**Kick-off: ground terminal block for 6 mm² wires**

Panel builders who use our feed-through terminals need a matching ground terminal block. It joins two protective-earth wires to each other and to the steel mounting rail it sits on, so that the rail can serve as the cabinet's earth bar. We plan for 500,000 a year.

**Wires.** Copper, 0.5 to 6 mm², solid or bare stranded. The thinnest is 0.8 mm across. The largest is 2.8 mm solid or 3.3 mm stranded. With a 6 mm² wire, an 80 N pull may neither draw out the wire nor take the block off the rail.

**Fault current.** 720 A for one second, from either wire to the other or to the rail, as IEC 60947-7-2 asks.

**Service.** Dry indoor cabinets with vibration and daily temperature swings. No connection may need retightening.

**Fitting.** The fitter carries a flat screwdriver with a 3.5 mm blade. He must be able to let go of it while he feeds the wire. The block goes onto the rail by hand and comes off with the same screwdriver.

**Rail.** IEC 60715 top-hat rail, 35 ± 0.3 mm wide and 27 mm over the webs. TH 35-7.5 has 1.0 mm flanges and is 7.5 mm deep; TH 35-15 has 1.5 mm flanges.

**Size.** Blocks stand side by side. Each may take 9 mm of rail, 100 mm of length and 52 mm of overall height. Long rows are shipped on their rails, so a block may weigh 30 g at most.

**Accessories.** Our plug-in bridges come from the front. Their prongs need two openings of 2.6 × 1.8 mm in the conductor, 4.5 mm apart. Our marker tags clip into a lipped groove 6.3 mm wide.

**Insulation.** Flame class V-0.

We have a toolroom, turning and milling, a press shop, die casting and plastics moulding. Outside suppliers do springs, fasteners, heat treatment, plating and profiles.

The designer's answer:

## What the wire, the rail and the fault ask

- **Pull.** The wires will leave at 34° from upright. An 80 N pull then lifts the block with 80 × cos 34° = 66 N and drags it along with 80 × sin 34° = 45 N.
- **Rail.** The grip must cope with widths from 34.7 to 35.3 mm and flanges of 1.0 and 1.5 mm.
- **Fault.** 720 A passes through every joint between wire and rail, so force and conductivity both matter.
- **Mass.** A solid block of 89 × 47.2 × 8.1 mm would weigh about 38 g in polyamide alone. The body must be pockets and ribs.

## Four choices that set the layout

| Choice | Option | What it does here | Result |
|---|---|---|---|
| Wire clamp | Screw | Stiff joint; it loses force as strands settle and needs retightening | Out |
| | Push-in leaf spring | Bare strands buckle against it, so it needs the screwdriver anyway | Out |
| | Cage spring | Follows the wire as it settles | Chosen |
| Rail grip | Screwed foot | Needs a tool to fit | Out |
| | Plastic latch pressing a contact | Creep of the plastic lowers the contact force | Out |
| | Sprung metal foot | Jaws and pads grip the flanges within one piece | Chosen |
| Conductor | Bar and foot in one copper piece | Copper yields at 250 MPa; the release loop is estimated at 606 MPa | Out |
| | Copper bar, bronze foot | Each metal does its own job | Chosen |
| Body | Closed by two walls | 8.1 + 0.9 = 9.0 mm, with nothing left for tolerance | Out |
| | Open on one side | The next block's back wall closes it | Chosen |

The rail lies 16.6 mm to the left of the middle between the clamps. The foot's right-hand curl fits under the bar, and its long release loop hangs below and outside the left clamp.

## A clamp that follows the wire

Each spring is a loop of 0.65 × 6.8 mm strip. One leg lies on the inner face of a bar arm. The other has a window through which the arm's 4.3 mm tang passes. The wire goes through the same window, and the spring pulls it against the arm's outer face. The force closes through spring and copper, so creep of the plastic cannot loosen it.

I estimate 38 N on a 2.8 mm wire and 46 N on a 3.3 mm one. That is (46 − 38) / 0.5 = 16 N/mm, so 0.1 mm of settling costs only 1.6 N.

The blade goes down a channel beside the wire funnel and wedges behind the spring's back. A ramp leads its tip into a seat that holds it. Turned as a rigid loop through 15.5°, the spring opens the window by 4.1 mm. With the loop bending and the arm giving way, I expect about 3.6 mm, only 0.3 mm more than the thickest wire. That is too little to trust to an estimate: the opening must be measured with the blade in its seat, and the seat and the housing rib that stops the spring's back moved if it falls short. A rib stands 0.1 mm behind each arm to back it against the blade.

## Copper between two wires

The bar is 1.2 mm thick and stands edgewise, 7.0 mm wide. Each tang has 4.3 × 1.2 = 5.2 mm² at full width and 3.35 × 1.2 = 4.0 mm² at its root. The smallest section is the neck between the flange's relief and the key notch: 2.66 × 1.2 = 3.2 mm², or 225 A/mm² in a fault. The neck is short and wider copper on both sides draws off its heat; I estimate a rise of no more than 63 K.

A housing key in each arm's notch takes the wire pull. If one key took all 80 N, its 4.9 mm² root would see 16 MPa in shear.

## Gripping 34.7 to 35.3 mm of rail

The foot is a 1.8 mm plate whose arms bend in its own plane. Two pads land on top of the flanges and two sloping jaws pull up from below. The free jaws are 34.1 mm apart at the lower edge of a 1.0 mm flange, so even a 34.7 mm rail is 0.6 mm wider than the gap.

The right jaw slopes 55° and pushes the rail toward the housing's left shoulder. The left jaw has three faces:

- a 35° land for the 1.0 mm flange;
- a 62° ramp for the 1.5 mm flange;
- a nearly flat nose that holds either flange under a wire pull.

To release the block, a screwdriver levers a slipper on the housing outward, and its stud takes the foot's loop along. The jaw hangs 11.3 mm below the loop's turning point and swings 5.9°, so it moves 11.3 × sin 5.9° = 1.16 mm. Its rounded tip reaches 0.83 mm under a rail on the left shoulder, which leaves 0.33 mm clear.

The foot needs spring and conductivity together. Low-tin phosphor bronze has 35 % IACS and a proof stress of 620 MPa. Common tin bronze, at about 15 % IACS, would heat more than twice as much in the same section.

## Making half a million a year

| Piece | Count | Material | Process | What it asks of the shape |
|---|---|---|---|---|
| Housing | 1 | Polyamide 6, V-0 | Injection moulded; bridge shafts drilled | Each pocket opens to the front or back face, 0.5° draft; funnel and tool channel flare outward so that one slanted slide per shoulder draws both |
| Current bar | 1 | Cu-ETP R290, 1.2 mm, 5 µm tin | Progressive die | One thickness, 1.0 mm inside radii, a relief beside each flange |
| Cage spring | 2 | Stainless 1.4310 (301), C1900, 0.65 mm | Stamped, closed on radial slides, stress relieved, pressed once to full opening | Inside radii of 3.1 mm or more; window cheeks of 1.15 mm |
| Earth foot | 1 | Phosphor bronze C50715, 1.8 mm, 5 µm tin | Progressive die, tumbled | Loop arm 1.45 mm wide, just above 0.8 × thickness |

No piece is a catalogue part. The two bridge shafts lie between the slanted slides, so they are drilled in a jig. That means a million holes a year, which I accept to keep a third slide out of the mould.

## From loose metal to a closed row

1. Push the foot's two tabs through the bar's slots and stake them.
2. Squeeze each spring, pass its window over a tang and let go.
3. Press this metal set into the housing from the open side. Three barbs snap over the foot.
4. Check height and continuity.

## Check against the brief

| Target | Verdict |
|---|---|
| 9 mm of rail | Met: 8.1 mm |
| 100 mm long, 52 mm high | Met: 89 and 47.2 mm |
| 30 g | Met: 25 g |
| Bridge openings | Size and spacing met: 2.6 × 1.8 mm, 4.5 mm apart. The corners have 0.5 mm radii and the shafts are 2.8 mm round, so a square-cornered prong of full size, 3.2 mm across, would not pass; check the bridge's drawing, and if it shows such prongs, square the corners and widen the shafts |
| Marker groove | Met: 6.3 mm between its walls, with lips |
| V-0 | Not yet shown: the grade's V-0 rating must cover the thinnest walls, which are under 0.9 mm |
| 500,000 a year | The processes suit it; mould cavities, cycle times and capacity for the drilling noted above are still to be worked out |
| Wires of 0.5 to 6 mm² | To be tested; about 15 N on the thinnest |
| 80 N pull on the wire | To be tested; it needs friction of about 0.7 at the biting edge |
| Block stays on the rail at 80 N | To be tested; estimated to hold over 100 N |
| 720 A for one second | To be tested, on bar, foot and rail contacts |
| No retightening | Not met: after a 60 N tug the left end may need pressing down; vibration and temperature cycles are still to be tested |
| Screwdriver stays in by itself | To be tested |
| Both rails; on by hand, off by screwdriver | To be tested at the width limits, once the foot is changed as below |

**Weak spots; I accept only the fifth, as the brief asks for bare strands. The others stay open, and the model still has the foot without the changes it needs**

- On the narrowest rail the left pad presses with only about 0.5 to 1.6 N. Voltage drop must be measured there. Shaken wires can lift so light an earth contact, so the foot must be made to press harder here before release, with no more stress in its loop.
- On a 35.3 mm rail with 1.5 mm flanges, the foot locally passes its proof stress and may set by about 0.05 mm. It must be reshaped there to stay elastic.
- From about 45 N on the left wire, the curl's surface also passes proof stress. After a 60 N tug on a 35.3 mm rail, the left end may stay 0.7 mm up until it is pressed down. That can open an earth contact, so before release the foot must be changed, and tested, to bring the block back to its seat by itself after an 80 N tug.
- The release loop works at an estimated 606 of 620 MPa, so it must be lengthened or reshaped to work at less. The cage spring reaches its 1700 MPa proof stress at full opening, so it is preset there; the force it keeps after repeated openings is still to be tested.
- The funnel's throat is 4.4 mm wide and has no room for the collar of an insulated 6 mm² ferrule.
- The last block in a row has no neighbour to close it. It needs a separate end cover, for which the housing has two 2.5 mm peg holes. The cover isn't in the model yet and must be designed before release.

design.py (build123d, millimetres) builds the pieces and their assembly, and ends with product, the parts list, where each made piece names the folder of its shop programs. Its other words: bodies: what moves as one, the first standing still; joins: how the copies of a body hold; joints: a tree, each at 0 in the pose drawn; flexible: thin and springy; stops: copies that meet at the end of a range; followers: pushed along until they touch; order: each copy with the way it comes from, and how far; show: about six seconds of the product at work; set: formed after fitting; flexes: a piece that bends as the hinge; limbs: a latch, tab or flap that bends as part of its piece; yearly: how many are made in a year; spec: the ratings, loads, sizes and flows of such a product.

FILE: design.py
"""Spring-cage earth terminal, 6 mm2, for 35 mm top-hat rail. It lies on its back wall, rail side toward -y."""
from math import radians, tan

from build123d import *


# Rail IEC 60715 TH 35-7.5: width, flange, depth, middle and top face; the flange of TH 35-15
RAIL_W, RAIL_T, RAIL_H, RAIL_X, RAIL_Y, DEEP_RAIL_T = 35, 1, 7.5, -16.6, 1.2, 1.5
# Side, how far under the rail's edge the line of the jaw's slope leaves the flange, and that slope
LEFT_JAW, RIGHT_JAW = (-1, 0.5, 35), (1, 0.55, 55)
# The left jaw reaches 0.9 under the rail: a sloping land takes the 1 mm flange, the ramp that leads up to it that of the deep rail,
# and a flat nose at the ramp's foot holds either against a pull on the wire
LAND, STEP_W, STEP_H, NOSE, NOSE_SLOPE, NOSE_R = 0.25, 0.35, 0.65, 0.3, 5, 0.15
# The housing's seat for 35 +-0.3; the right jaw pushes the rail onto the left shoulder
SHOULDER_L, SHOULDER_R = RAIL_X - RAIL_W / 2, RAIL_X + RAIL_W / 2 + 0.3
HOOK_Y, SHOULDER_Y = RAIL_Y - DEEP_RAIL_T - 0.1, RAIL_Y - RAIL_T  # its hook under the right flange, its left shoulder's end
SOLE_Y = RAIL_Y - RAIL_H + 0.6  # loop, stud and slipper are raised to clear the mounting plate

# Current bar; an arm's frame has x outward and y up its inner face
BAR_T, BAR_R, BAR_HALF, BAR_Y, LEAN = 1.2, 1, 14.2, 10.5, 34
BAR_Z0, BAR_Z1, BAR_UNDER = 0.9, 7.9, BAR_Y - BAR_T
ARM = Pos(BAR_HALF, BAR_Y) * Rot(0, 0, -LEAN)
ARM_L, TIP_BEND, TIP_L = 16.2, 60, 2.2
SETBACK = BAR_R * tan(radians(90 - LEAN) / 2)
FLANGE_R, FLANGE_FROM, FLANGE_TO, FLANGE_OUT = 1, 0.8, 12.5, 6.8
FLANGE_ROOT, WEB_Z = BAR_T + FLANGE_R, BAR_Z1 - BAR_T - FLANGE_R
FLANGE = [(FLANGE_ROOT, FLANGE_FROM, 0), (5.6, FLANGE_FROM, 0.5), (FLANGE_OUT, 1.9, 0.5), (FLANGE_OUT, 10.6, 0.5),
          (3.1, FLANGE_TO, 3), (FLANGE_ROOT, FLANGE_TO, 0)]
RELIEF_X, RELIEF_Z = 12.9, WEB_Z - 0.6
CLAMP_Z, TANG_W, TANG_FROM = 4.5, 4.3, FLANGE_TO + 1  # the tang has its full width beyond the flange's relief
TANG_Z0, TANG_Z1 = CLAMP_Z - TANG_W / 2, CLAMP_Z + TANG_W / 2
SERRATION_AT, SERRATION_PITCH, SERRATIONS, SERRATION_L, SERRATION_H = 12.9, 1.3, 4, 2.2, 0.15  # in the wire's face
KEY_AT, KEY_L, KEY_H = 4, 3.4, 2  # a notch in each arm's back edge
BRIDGE_X, BRIDGE_Z, BRIDGE_HOLE = 2.25, 5.5, (2.6, 1.8)

# Cage spring, in the arm's frame: each bend (angle, inside radius) with the straight that follows it
SPRING_T, SPRING_W, LEG_FROM, LEG_TO = 0.65, 6.8, 3, 16
SPRING_BENDS = [(155, 3.4, 9), (107, 3.1, 7.5), (13, 6, 4.8)]
WINDOW_L, WINDOW_W = 6.5, TANG_W + 0.2
# Free, the main bend stands further open: 8 N shut, 38 N on a 2.8 wire. The window's edge closes toward
# the entry, so a pull on the wire draws it tighter: about 65 N at the rated 80 N
PRELOAD = 4
SPRING_ROOT, OPENING = (-4, -0.7), 15.5  # the middle of the main bend, about which back and window turn, and how far

# Earth foot; outlines are corners (x, y) or (x, y, radius)
FOOT_T, FOOT_Z, BEAM_Y, CORNER_R = 1.8, 4, 2.4, 0.3
LOOP_X, LOOP_Y, LOOP_W, LOOP_RS, SOLE_W = -43.45, 12.3, 1.45, (8.8, 7.6), 1.6
TAB_XS, TAB_W, TAB_PLAY, HEAD_LAP, HEAD_H = (-6.5, -10.3), 2.4, 0.1, 0.25, 0.4


def jaw(side, grip, slope, under, radius=CORNER_R):
    """The corner of a jaw's slope that lies so far under the rail's edge."""
    return RAIL_X + side * (RAIL_W / 2 - under), RAIL_Y - RAIL_T - (under - grip) * tan(radians(slope)), radius


KNEE = jaw(*LEFT_JAW, LAND)
STEP = (KNEE[0] + STEP_W, KNEE[1] - STEP_H, NOSE_R)
JAW_TIP = (STEP[0] + NOSE, STEP[1] - NOSE * tan(radians(NOSE_SLOPE)), NOSE_R)
LOOP = [(-13.4, BAR_UNDER), (-17.8, 6.8, 2), (-26.6, 6.8, 1.2), (-30.6, LOOP_Y, LOOP_RS[1]), (LOOP_X, LOOP_Y, LOOP_RS[0]),
        (LOOP_X, SOLE_Y, 2.5), (-37.8, SOLE_Y, 2), (-34.3, -3, 5), JAW_TIP, STEP, KNEE, jaw(*LEFT_JAW, -0.4)]
LOOP_SLOT = [(-34.5, 1.4), (-36.3, 1.4), (-33.7, 6.4, 1), (-34.5, 7.9, 0.8), (-39.9, 7.7, 4.8), (-39.9, -0.3, 0.9),
             (-38.6, -0.3, 1), (-37.2, 0.2, 1), (-35.9, 0, 0.7), (-35.9, -2.1, 2), (-38.2, SOLE_Y + SOLE_W, 1.5),
             (-41.6, SOLE_Y + SOLE_W, 0.8), (-41.6, -1.3, 1), (LOOP_X + LOOP_W, -0.4, 1),
             (LOOP_X + LOOP_W, LOOP_Y - LOOP_W, LOOP_RS[0] - LOOP_W), (-31.35, LOOP_Y - LOOP_W, LOOP_RS[1] - LOOP_W),
             (-27.6, 5.7, 0.9), (-29.3, 4.7, 1.5), (-32.7, 2.9)]
PADS = [(-32.2, RAIL_Y), (-30.2, RAIL_Y), (-28.8, BEAM_Y, 1), (-13.8, BEAM_Y), (-13.6, 4.4), (-12, 4.4), (-11.8, BEAM_Y),
        (-3.2, BEAM_Y, 0.6), (-2.4, RAIL_Y), (-0.2, RAIL_Y)]
CURL_SLOT = [(0.1, 2), (-0.4, 2.9, 1), (-0.4, 5.1, 1), (5, 5.1, 3), (7.2, 7.2, 2.8), (12.9, 7.2, 4.3), (12.9, -0.8, 3.5),
             (6, -0.8, 0.75), (6, 0.8, 0.75), (10.7, 1.1, 2.2), (10.7, 4.6, 2), (8.4, 5.6, 0.8), (6.6, 3.2, 1),
             (4.7, 2.8, 0.5), (4.7, 1.4, 0.7), (3.1, 1.4, 0.7), (3, 2.9, 0.5), (1.6, 2.9, 0.5)]
CURL = [jaw(*RIGHT_JAW, -0.6), jaw(*RIGHT_JAW, 1.4, 0.6), (-0.8, -2, 1), (0.2, -2.9, 0.8), (4.9, -2.9), (5.4, -2.4),
        (14.6, -2.4, 5.5), (14.6, 9, 5.7), (6.5, 9, 3.5), (4.4, 6.6, 1.8), (-4.1, 6.6, 0.6), (-4.1, BAR_UNDER)]

# Housing
WIDTH, BACK, DRAFT, TOP, RECESS_Y, BASE_Y, RIB = 8.1, BAR_Z0, 0.5, 41.1, 30.6, RAIL_Y + 0.2, 1
BLOCK_Y, SEAT_Z, TANG_FLOOR = BAR_Y + HEAD_H + 0.2, FOOT_Z - 0.2, TANG_Z0 - 0.3


def left(corners):
    """The same corners on the left side, in the same sense of rotation."""
    return [(-x, *rest) for x, *rest in reversed(corners)]


# Rim: the wedge at the right, the crown with its marker groove, the wing, and the release slipper on its thin wall
WEDGE = [(SHOULDER_R, BASE_Y), (SHOULDER_R, HOOK_Y), (-0.2, HOOK_Y), (-0.2, -2.6, 1), (-1.4, -3.9, 1), (-1.4, -6.3, 1.1),
         (38.4, 1.9, 1), (37.8, 6, 2), (34.8, 10.5, 12), (34.8, 17.5, 10), (36.8, 21.3, 1), (36.2, 29.6, 1.5)]
CROWN = [(19.1, TOP, 7), (14.6, TOP, 0.8), (13.7, 39.2), (14.2, 38.7), (14.2, 38), (7.9, 38), (7.9, 38.7), (8.4, 39.2),
         (7.7, TOP, 0.8), (4.8, TOP, 1.2), (4.8, RECESS_Y)]
WING = [(-32.6, 32, 3), (-41, 32, 0.8), (-46.2, 28.8, 0.8), (-46.2, 27.6, 0.5), (-35.5, 27.6), (-35.9, 13.7, 2.5),
        (-45.2, 13.7, 1), (-48.3, 11.5, 1), (-48.3, 7.2, 0.6)]
SLIPPER = [(-44.4, 7.2), (-47, -1.8, 3), (-47.1, -4.1, 0.6), (-49, -4.1, 0.6), (-48.9, -0.9, 0.8), (-50.7, -0.9, 0.8),
           (-50.8, SOLE_Y, 1.8), (-44, SOLE_Y, 5), (-37.4, -5, 2), (-34.5, -2.8, 5), (-33.6, -0.8, 0.5), (-36.8, -0.8),
           (-37.6, 0.1), (-45.5, 0.1), (-43.6, 7.4, 0.4), (-42.4, 7.4, 0.4), (-44.1, BASE_Y)]
SHOULDER = [(-36.9, BASE_Y), (-36, SHOULDER_Y), (SHOULDER_L, SHOULDER_Y, 0.5), (SHOULDER_L, BASE_Y)]  # rounded to lead the rail in
OUTLINE = WEDGE + CROWN + left(CROWN) + WING + SLIPPER + SHOULDER
# Pockets down to the back wall; clamp rooms and twin pockets stand on both sides
CLAMP_ROOM = [(20.7, 7.5), (25.5, 14.7, 1), (29.7, 11.9, 0.6), (32.2, 14.9, 0.7), (24.5, 23.5), (18.6, 26.6),
              (14.2, 33.8, 0.4), (8.2, 25.3, 8), (7.4, 17.5, 4), (5.9, 14.4), (7.7, 13.2), (7.7, BLOCK_Y)]
FOOT_ROOM = [(-21.7, 7.2), (-25.9, 13.3, 0.6), (-29.8, 10.6, 1.3), (-34.8, 17.7), (-35, 12.8, 2.5), (-41, 12.8, 1),
             (-43.1, 9.7, 1), (-43.5, 7), (-44.3, 2.8), (-30.5, 2.8), (-29.5, 2.2), (3.4, 2.2), (3.4, -1.6), (-0.4, -4),
             (0.4, -5), (14.8, -2.1), (14.9, 4.4, 6), (14, 6.8, 1), (14.7, 8.9, 1), (15.7, 9.9), (16.7, 9.2), (15.6, 7, 1),
             (16.6, 4, 6), (16.4, 0.8, 6), (15.5, -1.9, 0.6), (36.9, 2.5), (36.9, 4.7), (21, 4.8), (19.7, 5.8)]
TWIN_POCKETS = [
    [(6, 30.8), (11.8, 32.6, 1), (13.2, 34.4, 1), (14.8, 34.9), (17.4, 40.4), (15.3, 39.9), (15, 37.2), (7.1, 37.2),
     (7.1, 39.9, 0.5), (6, 39.9, 0.5)],
    [(5.9, 29.7), (5.9, 25.9), (5, 25.2), (5, 24.3), (7, 24.3), (7.9, 27, 5), (10.8, 31.4)],
    [(4.7, 23.5), (4.7, 17.6, 0.6), (6.1, 17.6, 0.6), (6.7, 23.5)]]
POCKETS = [
    [(22.3, 5.7), (36.7, 5.6), (33.9, 10.2, 12), (33.9, 17.7, 10), (35.8, 21.5, 1), (35.3, 25.9, 0.45), (30.2, 18.5),
     (33.3, 14.9, 1.5), (29.8, 10.6, 1.4), (25.9, 13.3, 0.4), (22.3, 7.2)],
    [(-34.6, 25.9, 0.45), (-34.7, 20.3), (-32.3, 16.2), (-30.2, 18.5)],
    [(-45.1, 28.4, 0.45), (-36.7, 28.4), (-39.5, 31.2), (-40.7, 31.2)],  # in the wing; it follows the funnel's flare
    [(-47.3, 8.2), (-43.7, 8.2), (-45.6, 9.6, 2), (-46.5, 11.2), (-47.3, 10.6)]]
FOOT_SEATS = [  # the rim is cut down to clear the foot at the slipper and at both pads
    [(-44.2, -7), (-30.4, -7), (-30.4, 0.9), (-26.9, 3.2), (-44.2, 3.2), (-46, -2), (-45.3, -2.4),
     (-45.3, -3.8), (-44.7, -4.4)],
    [(-3.7, 2.6), (-2.4, 0.5), (-2.4, -3.8), (3.9, -3.8), (3.9, 2.6)]]
# What stands in the pockets
POST = [(18.7, 23.3), (16.6, 24.7, 1.5), (14.9, 23.4), (16.3, 22.4), (13.2, 17, 1), (12, 17, 1), (10.9, 17.7), (10.3, 16.9),
        (11.6, 15.9), (11.7, 14.5), (12.6, 14.2), (13.3, 14.9), (14.2, 14.2), (14.8, 15), (14.3, 16.3)]
SLIPPER_CORING = [(-44.8, -4.7, 0.6), (-38, -4.1, 1), (-35.7, -2.4, 1), (-35.3, -1.6, 0.3), (-44.8, -1.6, 0.6)]
STUD = [(-41.5, -1.2, 0.5), (-41.5, -2.2, 0.5), (-39, -2.2, 0.6), (-37.2, -1), (-37.9, -0.4), (-38.7, -1.1), (-39.8, -0.6, 0.8)]
FINGER = [(-35.4, 1.7), (-34, 1.7), (-34, 2.9, 1), (-32.9, 4.7), (-30.6, 4.9), (-30.6, 5.9), (-33, 6.2)]
LATCH_STOP = [(-41.8, 1.8), (-40.8, 1.8), (-40.8, 4.2, 4), (-40, 6), (-40.8, 6.4), (-41.8, 4.2, 4)]
LATCH_STOP_RIB = [(-41.2, 4.2), (-37, 4.2), (-37, 5.2), (-41.2, 5.2)]
# In the arm's frame: a ramp leads the blade's tip into a seat whose back holds it while the clamp is open
TOOL_SEAT = [(-13.4, 10.1), (-13.4, 8.6), (-10.1, 1.8), (-9.2, 1.8), (-9.2, 3.2), (-10.2, 3.2, 0.1), (-10.2, 5, 2)]
TOOL_SEAT_Z = 6.7
# Low ribs of the post (middle, width, length): one stops the spring's back, one holds its main bend against a pull
POST_RIBS = [((-6.3, 11.1), 3.6, 1.2), ((-3.9, 1.3), 1, 2.8)]
PEG_HOLES, PEG_D, PEG_BOSS_D = [(-44.2, 11.6), (31.3, 6.8)], 2.5, 4.1
SEAT_PLAY, PIP_D = 0.1, 1.4  # the bar lies between two pips above and the ledges below
PIPS = [(x, BAR_Y + SEAT_PLAY + PIP_D / 2) for x in (-4.3, 4.3)]
# In the arm's frame: against the blade, the pocket's outer wall backs the tang and a low rib backs the arm
BACKING_X, BACKING_AT, BACKING_L = BAR_T + SEAT_PLAY, 10.3, 4
TANG_POCKET = [(-5.3, 14.8), (BACKING_X, 15.4), (BACKING_X, 19.2), (-1.1, 20.6), (-5.7, 20.6)]
CRUSH_RIB_YS, CRUSH, KEY_W, KEY_PLAY = (5.5, 7.8), 0.1, 1.6, 0.15
LEDGE_FROM = 3.4
LEDGES = [(-24, 6.4), (-19, 6.4)] + [(x, BAR_UNDER - SEAT_PLAY) for x in (-10.5, -6.5, 0, 4.7)]  # x, upper end
WIRE_STOP_AT, WIRE_STOP_L = (4.6, 1.4), 6.2
BARB_XS, BARB_R, BARB_TIP_R = (-27, -16, -4.2), 0.8, 0.2
BARB_CATCH, BARB_Z = 0.6, FOOT_Z + FOOT_T + 0.2
BARB_Y, BARB_WINDOW = BEAM_Y + BARB_CATCH - BARB_R, (2.1, 1.4)  # a mould window under each barb
EJECTOR_PADS = [(-41.1, 31), (-40.8, 12.8), (15.4, -2)]
EJECTOR_MARKS, MARK_D, MARK_DEPTH = EJECTOR_PADS + [(-49.8, -1.8), (-46.2, -4.8), (37.5, 2.4)], 1, 0.1
BLOCK_POCKET_YS, BLOCK_POCKET = (15.7, 22.4), (2.9, 5.8)
SHAFT_D, SHAFT_WALL = 2.8, 0.8  # two shafts for plug-in bridges, closed toward the next block
BLOCK_CORINGS = [((-BRIDGE_X, 20.9), 3.1, 17.4), ((BRIDGE_X, 28), 3.1, 3.1)]  # blind, behind the shafts
CORING_AT, CORING, CORING_DEPTH, CORING_WEB = (-2.7, 24.4), (4, 5), 2.4, 1.2
# Wire funnel and channel for a 3.5 or 4 blade, in the arm's frame: sections (along, x from, x to, z from, z to, radius)
FUNNEL = [(15, 0.9, 5.3, 2.3, 6.7, 1.9), (20, 0.9, 6.4, 1.3, 7.1, 2.4), (34, 0.9, 9.3, 0.9, 7.3, 2.7)]
TOOL_CHANNEL = [(15, -12.9, -7.9, 2.2, 6.8, 0.5), (34, -10.1, -4, 1.7, 7.3, 1)]  # it aims at the gap behind the spring

# Rail latch: the points about which the foot's loop and the housing's slipper turn, and how far.
LATCH_ROOT, LATCH, RELEASE_ROOT, RELEASE = (-32.7, 11), 5.9, (-44.4, 4.8), 13


def contour(corners):
    """A face through the corners, each rounded by its radius."""
    with BuildSketch() as sketch:
        with BuildLine():
            FilletPolyline([c[:2] for c in corners], radius=[(*c, CORNER_R)[2] for c in corners], close=True)
        make_face()
    face = sketch.face()
    return face if face.normal_at().Z > 0 else -face


def drafted(outline, start, end):
    """Prisms of a sketch or a list of corners between two heights, narrowing toward their end by the draft."""
    base = Plane((0, 0, start), z_dir=(0, 0, end - start))
    faces = [contour(outline)] if isinstance(outline, list) else outline.faces()
    prisms = [Solid.extrude(Pos(0, 0, start) * face, (0, 0, end - start)) for face in faces]
    return Part([p.draft(p.faces().filter_by(Plane.XY, reverse=True), base, DRAFT) for p in prisms])


def rectangle(at, width, length):
    return [(at[0] + u * width / 2, at[1] + v * length / 2) for u, v in ((-1, -1), (1, -1), (1, 1), (-1, 1))]


def on_arms(corners):
    """The same outline in the frames of both arms."""
    with BuildSketch() as both:
        add(ARM * contour(corners))
        mirror(about=Plane.YZ)
    return both.sketch


def across_arm(along):
    """The plane square to the right arm, so far along it."""
    return Plane(ARM * Plane.XZ.offset(-along).location)


def entry_cores():
    """Wire funnel and tool channel of the right shoulder"""
    with BuildPart() as cores:
        for sections in (FUNNEL, TOOL_CHANNEL):
            for along, x0, x1, z0, z1, radius in sections:
                with BuildSketch(across_arm(along)), Locations((x0, z0)):
                    RectangleRounded(x1 - x0, z1 - z0, radius, align=Align.MIN)
            loft(ruled=True)
    return cores.part


def shoulder_coring():
    """The trough between wire funnel and tool channel, in both shoulders."""
    with BuildPart() as coring:
        with BuildSketch(across_arm(CORING_AT[1])), Locations((CORING_AT[0], WIDTH)):
            Circle(CORING_DEPTH)
        extrude(amount=CORING[1], both=True)
        mirror(about=Plane.YZ)
        add(drafted(on_arms(rectangle(CORING_AT, *CORING)), WIDTH, BACK), mode=Mode.INTERSECT)
    return coring.part


def back_cores():
    """What is cored from the back: shoulders, middle block, slipper and the windows under the barbs"""
    with BuildSketch() as windows, Locations([(x, BARB_Y - BARB_Z * tan(radians(DRAFT))) for x in BARB_XS]):
        Rectangle(*BARB_WINDOW, align=(Align.CENTER, Align.MIN))
    with BuildPart() as cores:
        add(drafted(on_arms(rectangle(CORING_AT, *CORING)), 0, WIDTH - CORING_DEPTH - CORING_WEB))
        add(drafted(SLIPPER_CORING, 0, SEAT_Z - CORING_WEB))
        add(drafted(windows.sketch, 0, BARB_Z))
        add([drafted(rectangle(*c), 0, BRIDGE_Z - SHAFT_D / 2 - SHAFT_WALL) for c in BLOCK_CORINGS])
    return cores.part

def moulding():
    rooms = [CLAMP_ROOM + left(CLAMP_ROOM) + FOOT_ROOM, *POCKETS, *TWIN_POCKETS, *map(left, TWIN_POCKETS)]
    entries = entry_cores()
    cores = [entries, entries.mirror(Plane.YZ), shoulder_coring(), back_cores()]
    with BuildSketch() as bosses:
        with Locations(PEG_HOLES[1]):
            Circle(PEG_BOSS_D / 2)
        with Locations(PIPS + EJECTOR_PADS):
            Circle(PIP_D / 2)
    # Crush ribs back the bar's flanges while the blade opens a spring
    with BuildSketch() as crush_ribs:
        spots = [(ARM * Pos(FLANGE_OUT + RIB / 2 - CRUSH, y)).position for y in CRUSH_RIB_YS]
        with Locations([(side * p.X, p.Y) for p in spots for side in (-1, 1)]):
            Circle(RIB / 2)
    with BuildSketch() as ledges:
        for x, end in LEDGES:
            with Locations((x, LEDGE_FROM)):
                RectangleRounded(RIB, end - LEDGE_FROM, CORNER_R, align=(Align.CENTER, Align.MIN))
    with BuildSketch() as holes:
        with Locations(PEG_HOLES):
            Circle(PEG_D / 2)
        with Locations([(BRIDGE_X, y) for y in BLOCK_POCKET_YS]):
            RectangleRounded(*BLOCK_POCKET, CORNER_R)
    with BuildPart() as housing:
        add(drafted(OUTLINE, WIDTH, 0))
        add([drafted(c, WIDTH, BACK) for c in rooms], mode=Mode.SUBTRACT)
        add(drafted(on_arms(TANG_POCKET), WIDTH, TANG_FLOOR), mode=Mode.SUBTRACT)
        add([drafted(c, WIDTH, SEAT_Z) for c in FOOT_SEATS], mode=Mode.SUBTRACT)
        # Spring posts, finger under the latch's lobe, peg boss, pips, crush ribs and release stud
        add([drafted(c, BACK, WIDTH) for c in (POST, left(POST), FINGER, bosses.sketch, crush_ribs.sketch)])
        add(drafted(STUD, SEAT_Z, WIDTH))
        # Wire stop of the left clamp
        add(drafted(on_arms(rectangle(WIRE_STOP_AT, WIRE_STOP_L, RIB)).faces().sort_by(Axis.X)[0], BACK, WEB_Z))
        # Seats for the blade, low ribs of the posts, and the stop on which the latch's lobe lands
        add(drafted(on_arms(TOOL_SEAT), BACK, TOOL_SEAT_Z))
        add([drafted(on_arms(rectangle(*rib)), BACK, WEB_Z) for rib in POST_RIBS])
        add(drafted(LATCH_STOP, BACK, WEB_Z))
        add(drafted(LATCH_STOP_RIB, BACK, SEAT_Z))
        # Keys in the notches of the bar's arms, which take a pull on the wire
        key = rectangle((KEY_PLAY + KEY_W / 2, KEY_AT), KEY_W, KEY_L - 2 * KEY_PLAY)
        add(drafted(on_arms(key), BACK, BACK + KEY_H - KEY_PLAY))
        # Ribs that back the arms, under the wire's path
        add(drafted(on_arms(rectangle((BACKING_X + RIB / 2, BACKING_AT), RIB, BACKING_L)), BACK, TANG_FLOOR))
        # Ledges behind the foot's beam, and the barbs that snap over it
        add(drafted(ledges.sketch, BACK, FOOT_Z))
        with Locations([(x, BARB_Y, BARB_Z) for x in BARB_XS]):
            Cone(BARB_R, BARB_TIP_R, WIDTH - BARB_Z, align=(Align.CENTER, Align.CENTER, Align.MIN))
        # Peg holes, pockets of the middle block, coring of the shoulders, entries
        add(drafted(holes.sketch, WIDTH, BACK), mode=Mode.SUBTRACT)
        add(cores, mode=Mode.SUBTRACT)
        # Marks of the ejector pins
        with BuildSketch(Plane.XY.offset(WIDTH)), Locations(EJECTOR_MARKS):
            Circle(MARK_D / 2)
        extrude(amount=-MARK_DEPTH, taper=DRAFT, mode=Mode.SUBTRACT)
    return housing.part


def make_housing():
    with BuildPart() as housing:
        add(moulding())
        # Bridge shafts: round and drilled, as the mould can't run a third slide between its two slanted ones
        with BuildSketch(Plane.XZ.offset(-RECESS_Y)), Locations((0, BRIDGE_Z)), GridLocations(2 * BRIDGE_X, 0, 2, 1):
            Circle(SHAFT_D / 2)
        extrude(amount=RECESS_Y - BAR_Y, mode=Mode.SUBTRACT)
    return housing.part


def strip_line(start, heading, first, bends, thickness):
    """The middle line of a bent strip: a straight, then bends (angle, inside radius, next straight), left turns positive."""
    with BuildLine() as path:
        run = PolarLine(start, first, heading)
        for angle, radius, length in bends:
            arc = JernArc(run @ 1, run % 1, radius + thickness / 2, angle)
            run = Line(arc @ 1, arc @ 1 + (arc % 1) * length)
    return path.line


def spring_line():
    return strip_line((-SPRING_T / 2, FLANGE_TO), -90, FLANGE_TO - LEG_FROM, [(-a, r, s) for a, r, s in SPRING_BENDS], SPRING_T)


def make_current_bar():
    line = strip_line((0, BAR_Y - BAR_T / 2), 0, BAR_HALF - SETBACK,
                      [(90 - LEAN, BAR_R, ARM_L - SETBACK), (TIP_BEND, BAR_R, TIP_L)], BAR_T)
    with BuildPart() as bar:
        with BuildSketch(Plane.YZ), Locations((BAR_Y, BAR_Z0)):
            Rectangle(BAR_T, TANG_Z1 - BAR_Z0, align=(Align.MAX, Align.MIN))
        sweep(path=line)
        # Tang, and the serrations on which the wire lies
        with BuildSketch(Plane.XY.offset(BAR_Z0)), Locations(ARM * Pos(0, FLANGE_TO)):
            Rectangle(ARM_L, ARM_L, align=(Align.CENTER, Align.MIN))
        extrude(amount=TANG_Z0 - BAR_Z0, mode=Mode.SUBTRACT)
        with BuildSketch(Plane.XY.offset(WEB_Z)), Locations(ARM * Pos(0, TANG_FROM)):
            Rectangle(ARM_L, ARM_L, align=(Align.CENTER, Align.MAX))
        extrude(amount=BAR_T, mode=Mode.SUBTRACT)
        with BuildSketch(Plane.XY.offset(CLAMP_Z)), Locations(ARM * Pos(BAR_T, SERRATION_AT)):
            with GridLocations(0, SERRATION_PITCH, 1, SERRATIONS):
                RegularPolygon(SERRATION_H, 4)
        extrude(amount=SERRATION_L / 2, both=True, mode=Mode.SUBTRACT)
        # Notch for the housing's key
        with Locations(ARM * Pos(BAR_T / 2, KEY_AT, BAR_Z0 + KEY_H / 2)):
            Box(2 * BAR_T, KEY_L, KEY_H, mode=Mode.SUBTRACT)
        # Relief between the middle and the flange
        with BuildSketch(Plane.XY.offset(RELIEF_Z)), Locations(ARM * Pos(0, FLANGE_FROM)):
            Rectangle(ARM_L, ARM_L, align=(Align.CENTER, Align.MAX))
        extrude(amount=BAR_Z1 - RELIEF_Z, mode=Mode.SUBTRACT)
        with Locations((0, BAR_UNDER, BAR_Z0)):
            Box(RELIEF_X, BAR_T, BAR_Z1 - BAR_Z0, align=Align.MIN)
        # Side flange and its bend
        with BuildSketch(across_arm(FLANGE_TO)), Locations((FLANGE_ROOT, WEB_Z)):
            Circle(FLANGE_ROOT)
            Circle(FLANGE_R, mode=Mode.SUBTRACT)
            Rectangle(FLANGE_ROOT, FLANGE_ROOT, align=(Align.MAX, Align.MIN), mode=Mode.INTERSECT)
        extrude(amount=FLANGE_TO - FLANGE_FROM)
        with BuildSketch(Plane.XY.offset(BAR_Z1)):
            add(ARM * contour(FLANGE))
        extrude(amount=-BAR_T)
        mirror(about=Plane.YZ)
        # Bridge openings
        with BuildSketch(Plane.XZ.offset(-BAR_Y)):
            with Locations((-BRIDGE_X, BRIDGE_Z), (BRIDGE_X, BRIDGE_Z)):
                RectangleRounded(*BRIDGE_HOLE, 0.5)
            with Locations([(x, FOOT_Z + FOOT_T / 2) for x in TAB_XS]):
                Rectangle(TAB_W + TAB_PLAY, FOOT_T + TAB_PLAY)
        extrude(amount=BAR_T, mode=Mode.SUBTRACT)
    return bar.part


def make_cage_spring():
    line = spring_line()
    with BuildPart() as spring:
        with BuildSketch(Plane.XZ.offset(-FLANGE_TO)):
            Rectangle(SPRING_T, SPRING_W, align=(Align.MAX, Align.CENTER))
        sweep(path=line)
        # Window; its outer edge bears on the tang
        with Locations((BAR_T, TANG_FROM)):
            Box(WINDOW_L, WINDOW_L, WINDOW_W, align=(Align.MAX, Align.MIN, Align.CENTER), mode=Mode.SUBTRACT)
        # The fixed leg ends in a tongue that passes through the window behind the tang
        with Locations((0, FLANGE_TO)):
            Box(SPRING_T, LEG_TO - FLANGE_TO, TANG_W, align=(Align.MAX, Align.MIN, Align.CENTER))
    return spring.part


def tab_corners(top):
    """Two tabs, whose rounded ends lead into the bar's slots."""
    tab = ((1, BAR_UNDER, 0), (1, top, CORNER_R), (-1, top, CORNER_R), (-1, BAR_UNDER, 0))
    return [(x + side * TAB_W / 2, y, radius) for x in TAB_XS for side, y, radius in tab]


def foot_plate(tab_top):
    with BuildPart() as plate:
        with BuildSketch():
            add(contour(LOOP + LOOP_SLOT + PADS + CURL_SLOT + CURL + tab_corners(tab_top)))
        extrude(amount=FOOT_T)
    return plate.part


def make_earth_foot():
    with BuildPart() as foot:
        add(foot_plate(BAR_Y))
        # Staking swells the tabs into their slots and spreads their heads
        with Locations([(x, BAR_Y - BAR_T / 2, FOOT_T / 2) for x in TAB_XS]):
            Box(TAB_W + TAB_PLAY, BAR_T, FOOT_T + TAB_PLAY)
        with Locations([(x, BAR_Y + HEAD_H / 2, FOOT_T / 2) for x in TAB_XS]):
            Box(TAB_W + 2 * HEAD_LAP, HEAD_H, FOOT_T + 2 * HEAD_LAP)
    return foot.part


RIGHT_CLAMP = Pos(0, 0, CLAMP_Z) * ARM
LEFT_CLAMP = Pos(0, 0, CLAMP_Z) * Rot(0, 180, 0) * ARM
CLAMPS = [("left", "Cage spring-1", LEFT_CLAMP), ("right", "Cage spring-2", RIGHT_CLAMP)]

if __name__ == "__main__":
    cage_spring = make_cage_spring()
    assembly = Compound(children=[
        Location() * make_housing(),  # Housing-1
        Location() * make_current_bar(),  # Current bar-1
        Location((0, 0, FOOT_Z)) * make_earth_foot(),  # Earth foot-1
        LEFT_CLAMP * cage_spring,  # Cage spring-1
        RIGHT_CLAMP * cage_spring,  # Cage spring-2
    ])

product = {
    "name": "Spring-cage earth terminal for DIN rail",
    "yearly": 500000,
    "pieces": {
        "Housing": {"folder": "housing", "material": "PA6 V0", "finish": "#66a872 plastic"},
        "Current bar": {"folder": "current_bar", "material": "copper", "finish": "tin"},  # Cu-ETP R290: proof stress 250 MPa
        # Low-tin grade C50715 (CuSn2FeP), spring temper: 35 % IACS for 720 A for 1 s, proof stress 620 MPa
        "Earth foot": {"folder": "earth_foot", "material": "phosphor bronze", "finish": "tin", "set": True},
        # 1.4310, temper C1900, stress relieved: proof stress 1700 MPa
        "Cage spring": {"folder": "cage_spring", "material": "stainless spring steel 301", "finish": "stainless steel", "flexible": True},
    },
    "bodies": {"block": ["Housing-1"], **{f"{side} spring": [copy] for side, copy, _ in CLAMPS}},
    "joins": [["Earth foot-1", "Current bar-1", "stake"], ["Earth foot-1", "Housing-1", "snap"]],
    # Each spring hangs on its tang by its preload. A blade opens it until its back meets the post.
    "joints": [{"name": f"{side} clamp", "type": "hinge", "on": "block", "moves": f"{side} spring", "flexes": copy,
                "at": (place * Pos(SPRING_ROOT)).position, "axis": -Plane(place).z_dir, "range": [0, OPENING]}
               for side, copy, place in CLAMPS],
    "stops": [{"joint": f"{side} clamp", "at": OPENING, "between": [copy, "Housing-1"]} for side, copy, _ in CLAMPS]
             + [{"joint": "latch", "at": LATCH, "between": ["latch", "Housing-1"]}],
    # The slipper's stud draws the foot's loop, and with it the jaw, off the rail.
    "limbs": [
        {"name": "latch", "of": "Earth foot-1", "box": [[-45, -7, -1], [LATCH_ROOT[0], LOOP_Y + 0.5, 3]],
         "at": [*LATCH_ROOT, FOOT_Z + FOOT_T / 2], "axis": [0, 0, -1], "range": [0, LATCH]},
        {"name": "release", "of": "Housing-1", "box": [[-52, -7, -1], [LATCH_ROOT[0], SHOULDER_Y - 0.05, 9]],
         "at": [*RELEASE_ROOT, WIDTH / 2], "axis": [0, 0, -1], "range": [0, RELEASE]}],
    "followers": [{"joint": "latch", "between": ["latch", "release"], "toward": -1}],
    "order": [
        {"put": ["Housing-1"]},
        {"group": "metal set", "steps": [
            {"put": ["Current bar-1"]},
            {"put": ["Earth foot-1"], "from": [0, -1, 0], "travel": 10},
            *[{"put": [copy], "path": [Plane(place).x_dir * -3, Plane(place).y_dir * 22]} for _, copy, place in CLAMPS]]},
        {"put": ["@metal set"], "from": [0, 0, 1], "travel": 12}],
    "show": [{"move": {name: value}, "seconds": 1} for name, end in
             (("release", RELEASE), ("left clamp", OPENING), ("right clamp", OPENING)) for value in (end, 0)],
    "spec": {"size": [89, 47.2, WIDTH], "grams": 25,
             "loads": [{"on": "Current bar-1", "newtons": 80, "way": Plane(place).y_dir, "at": (place * Pos(BAR_T, TANG_FROM)).position}
                       for _, _, place in CLAMPS]},
}
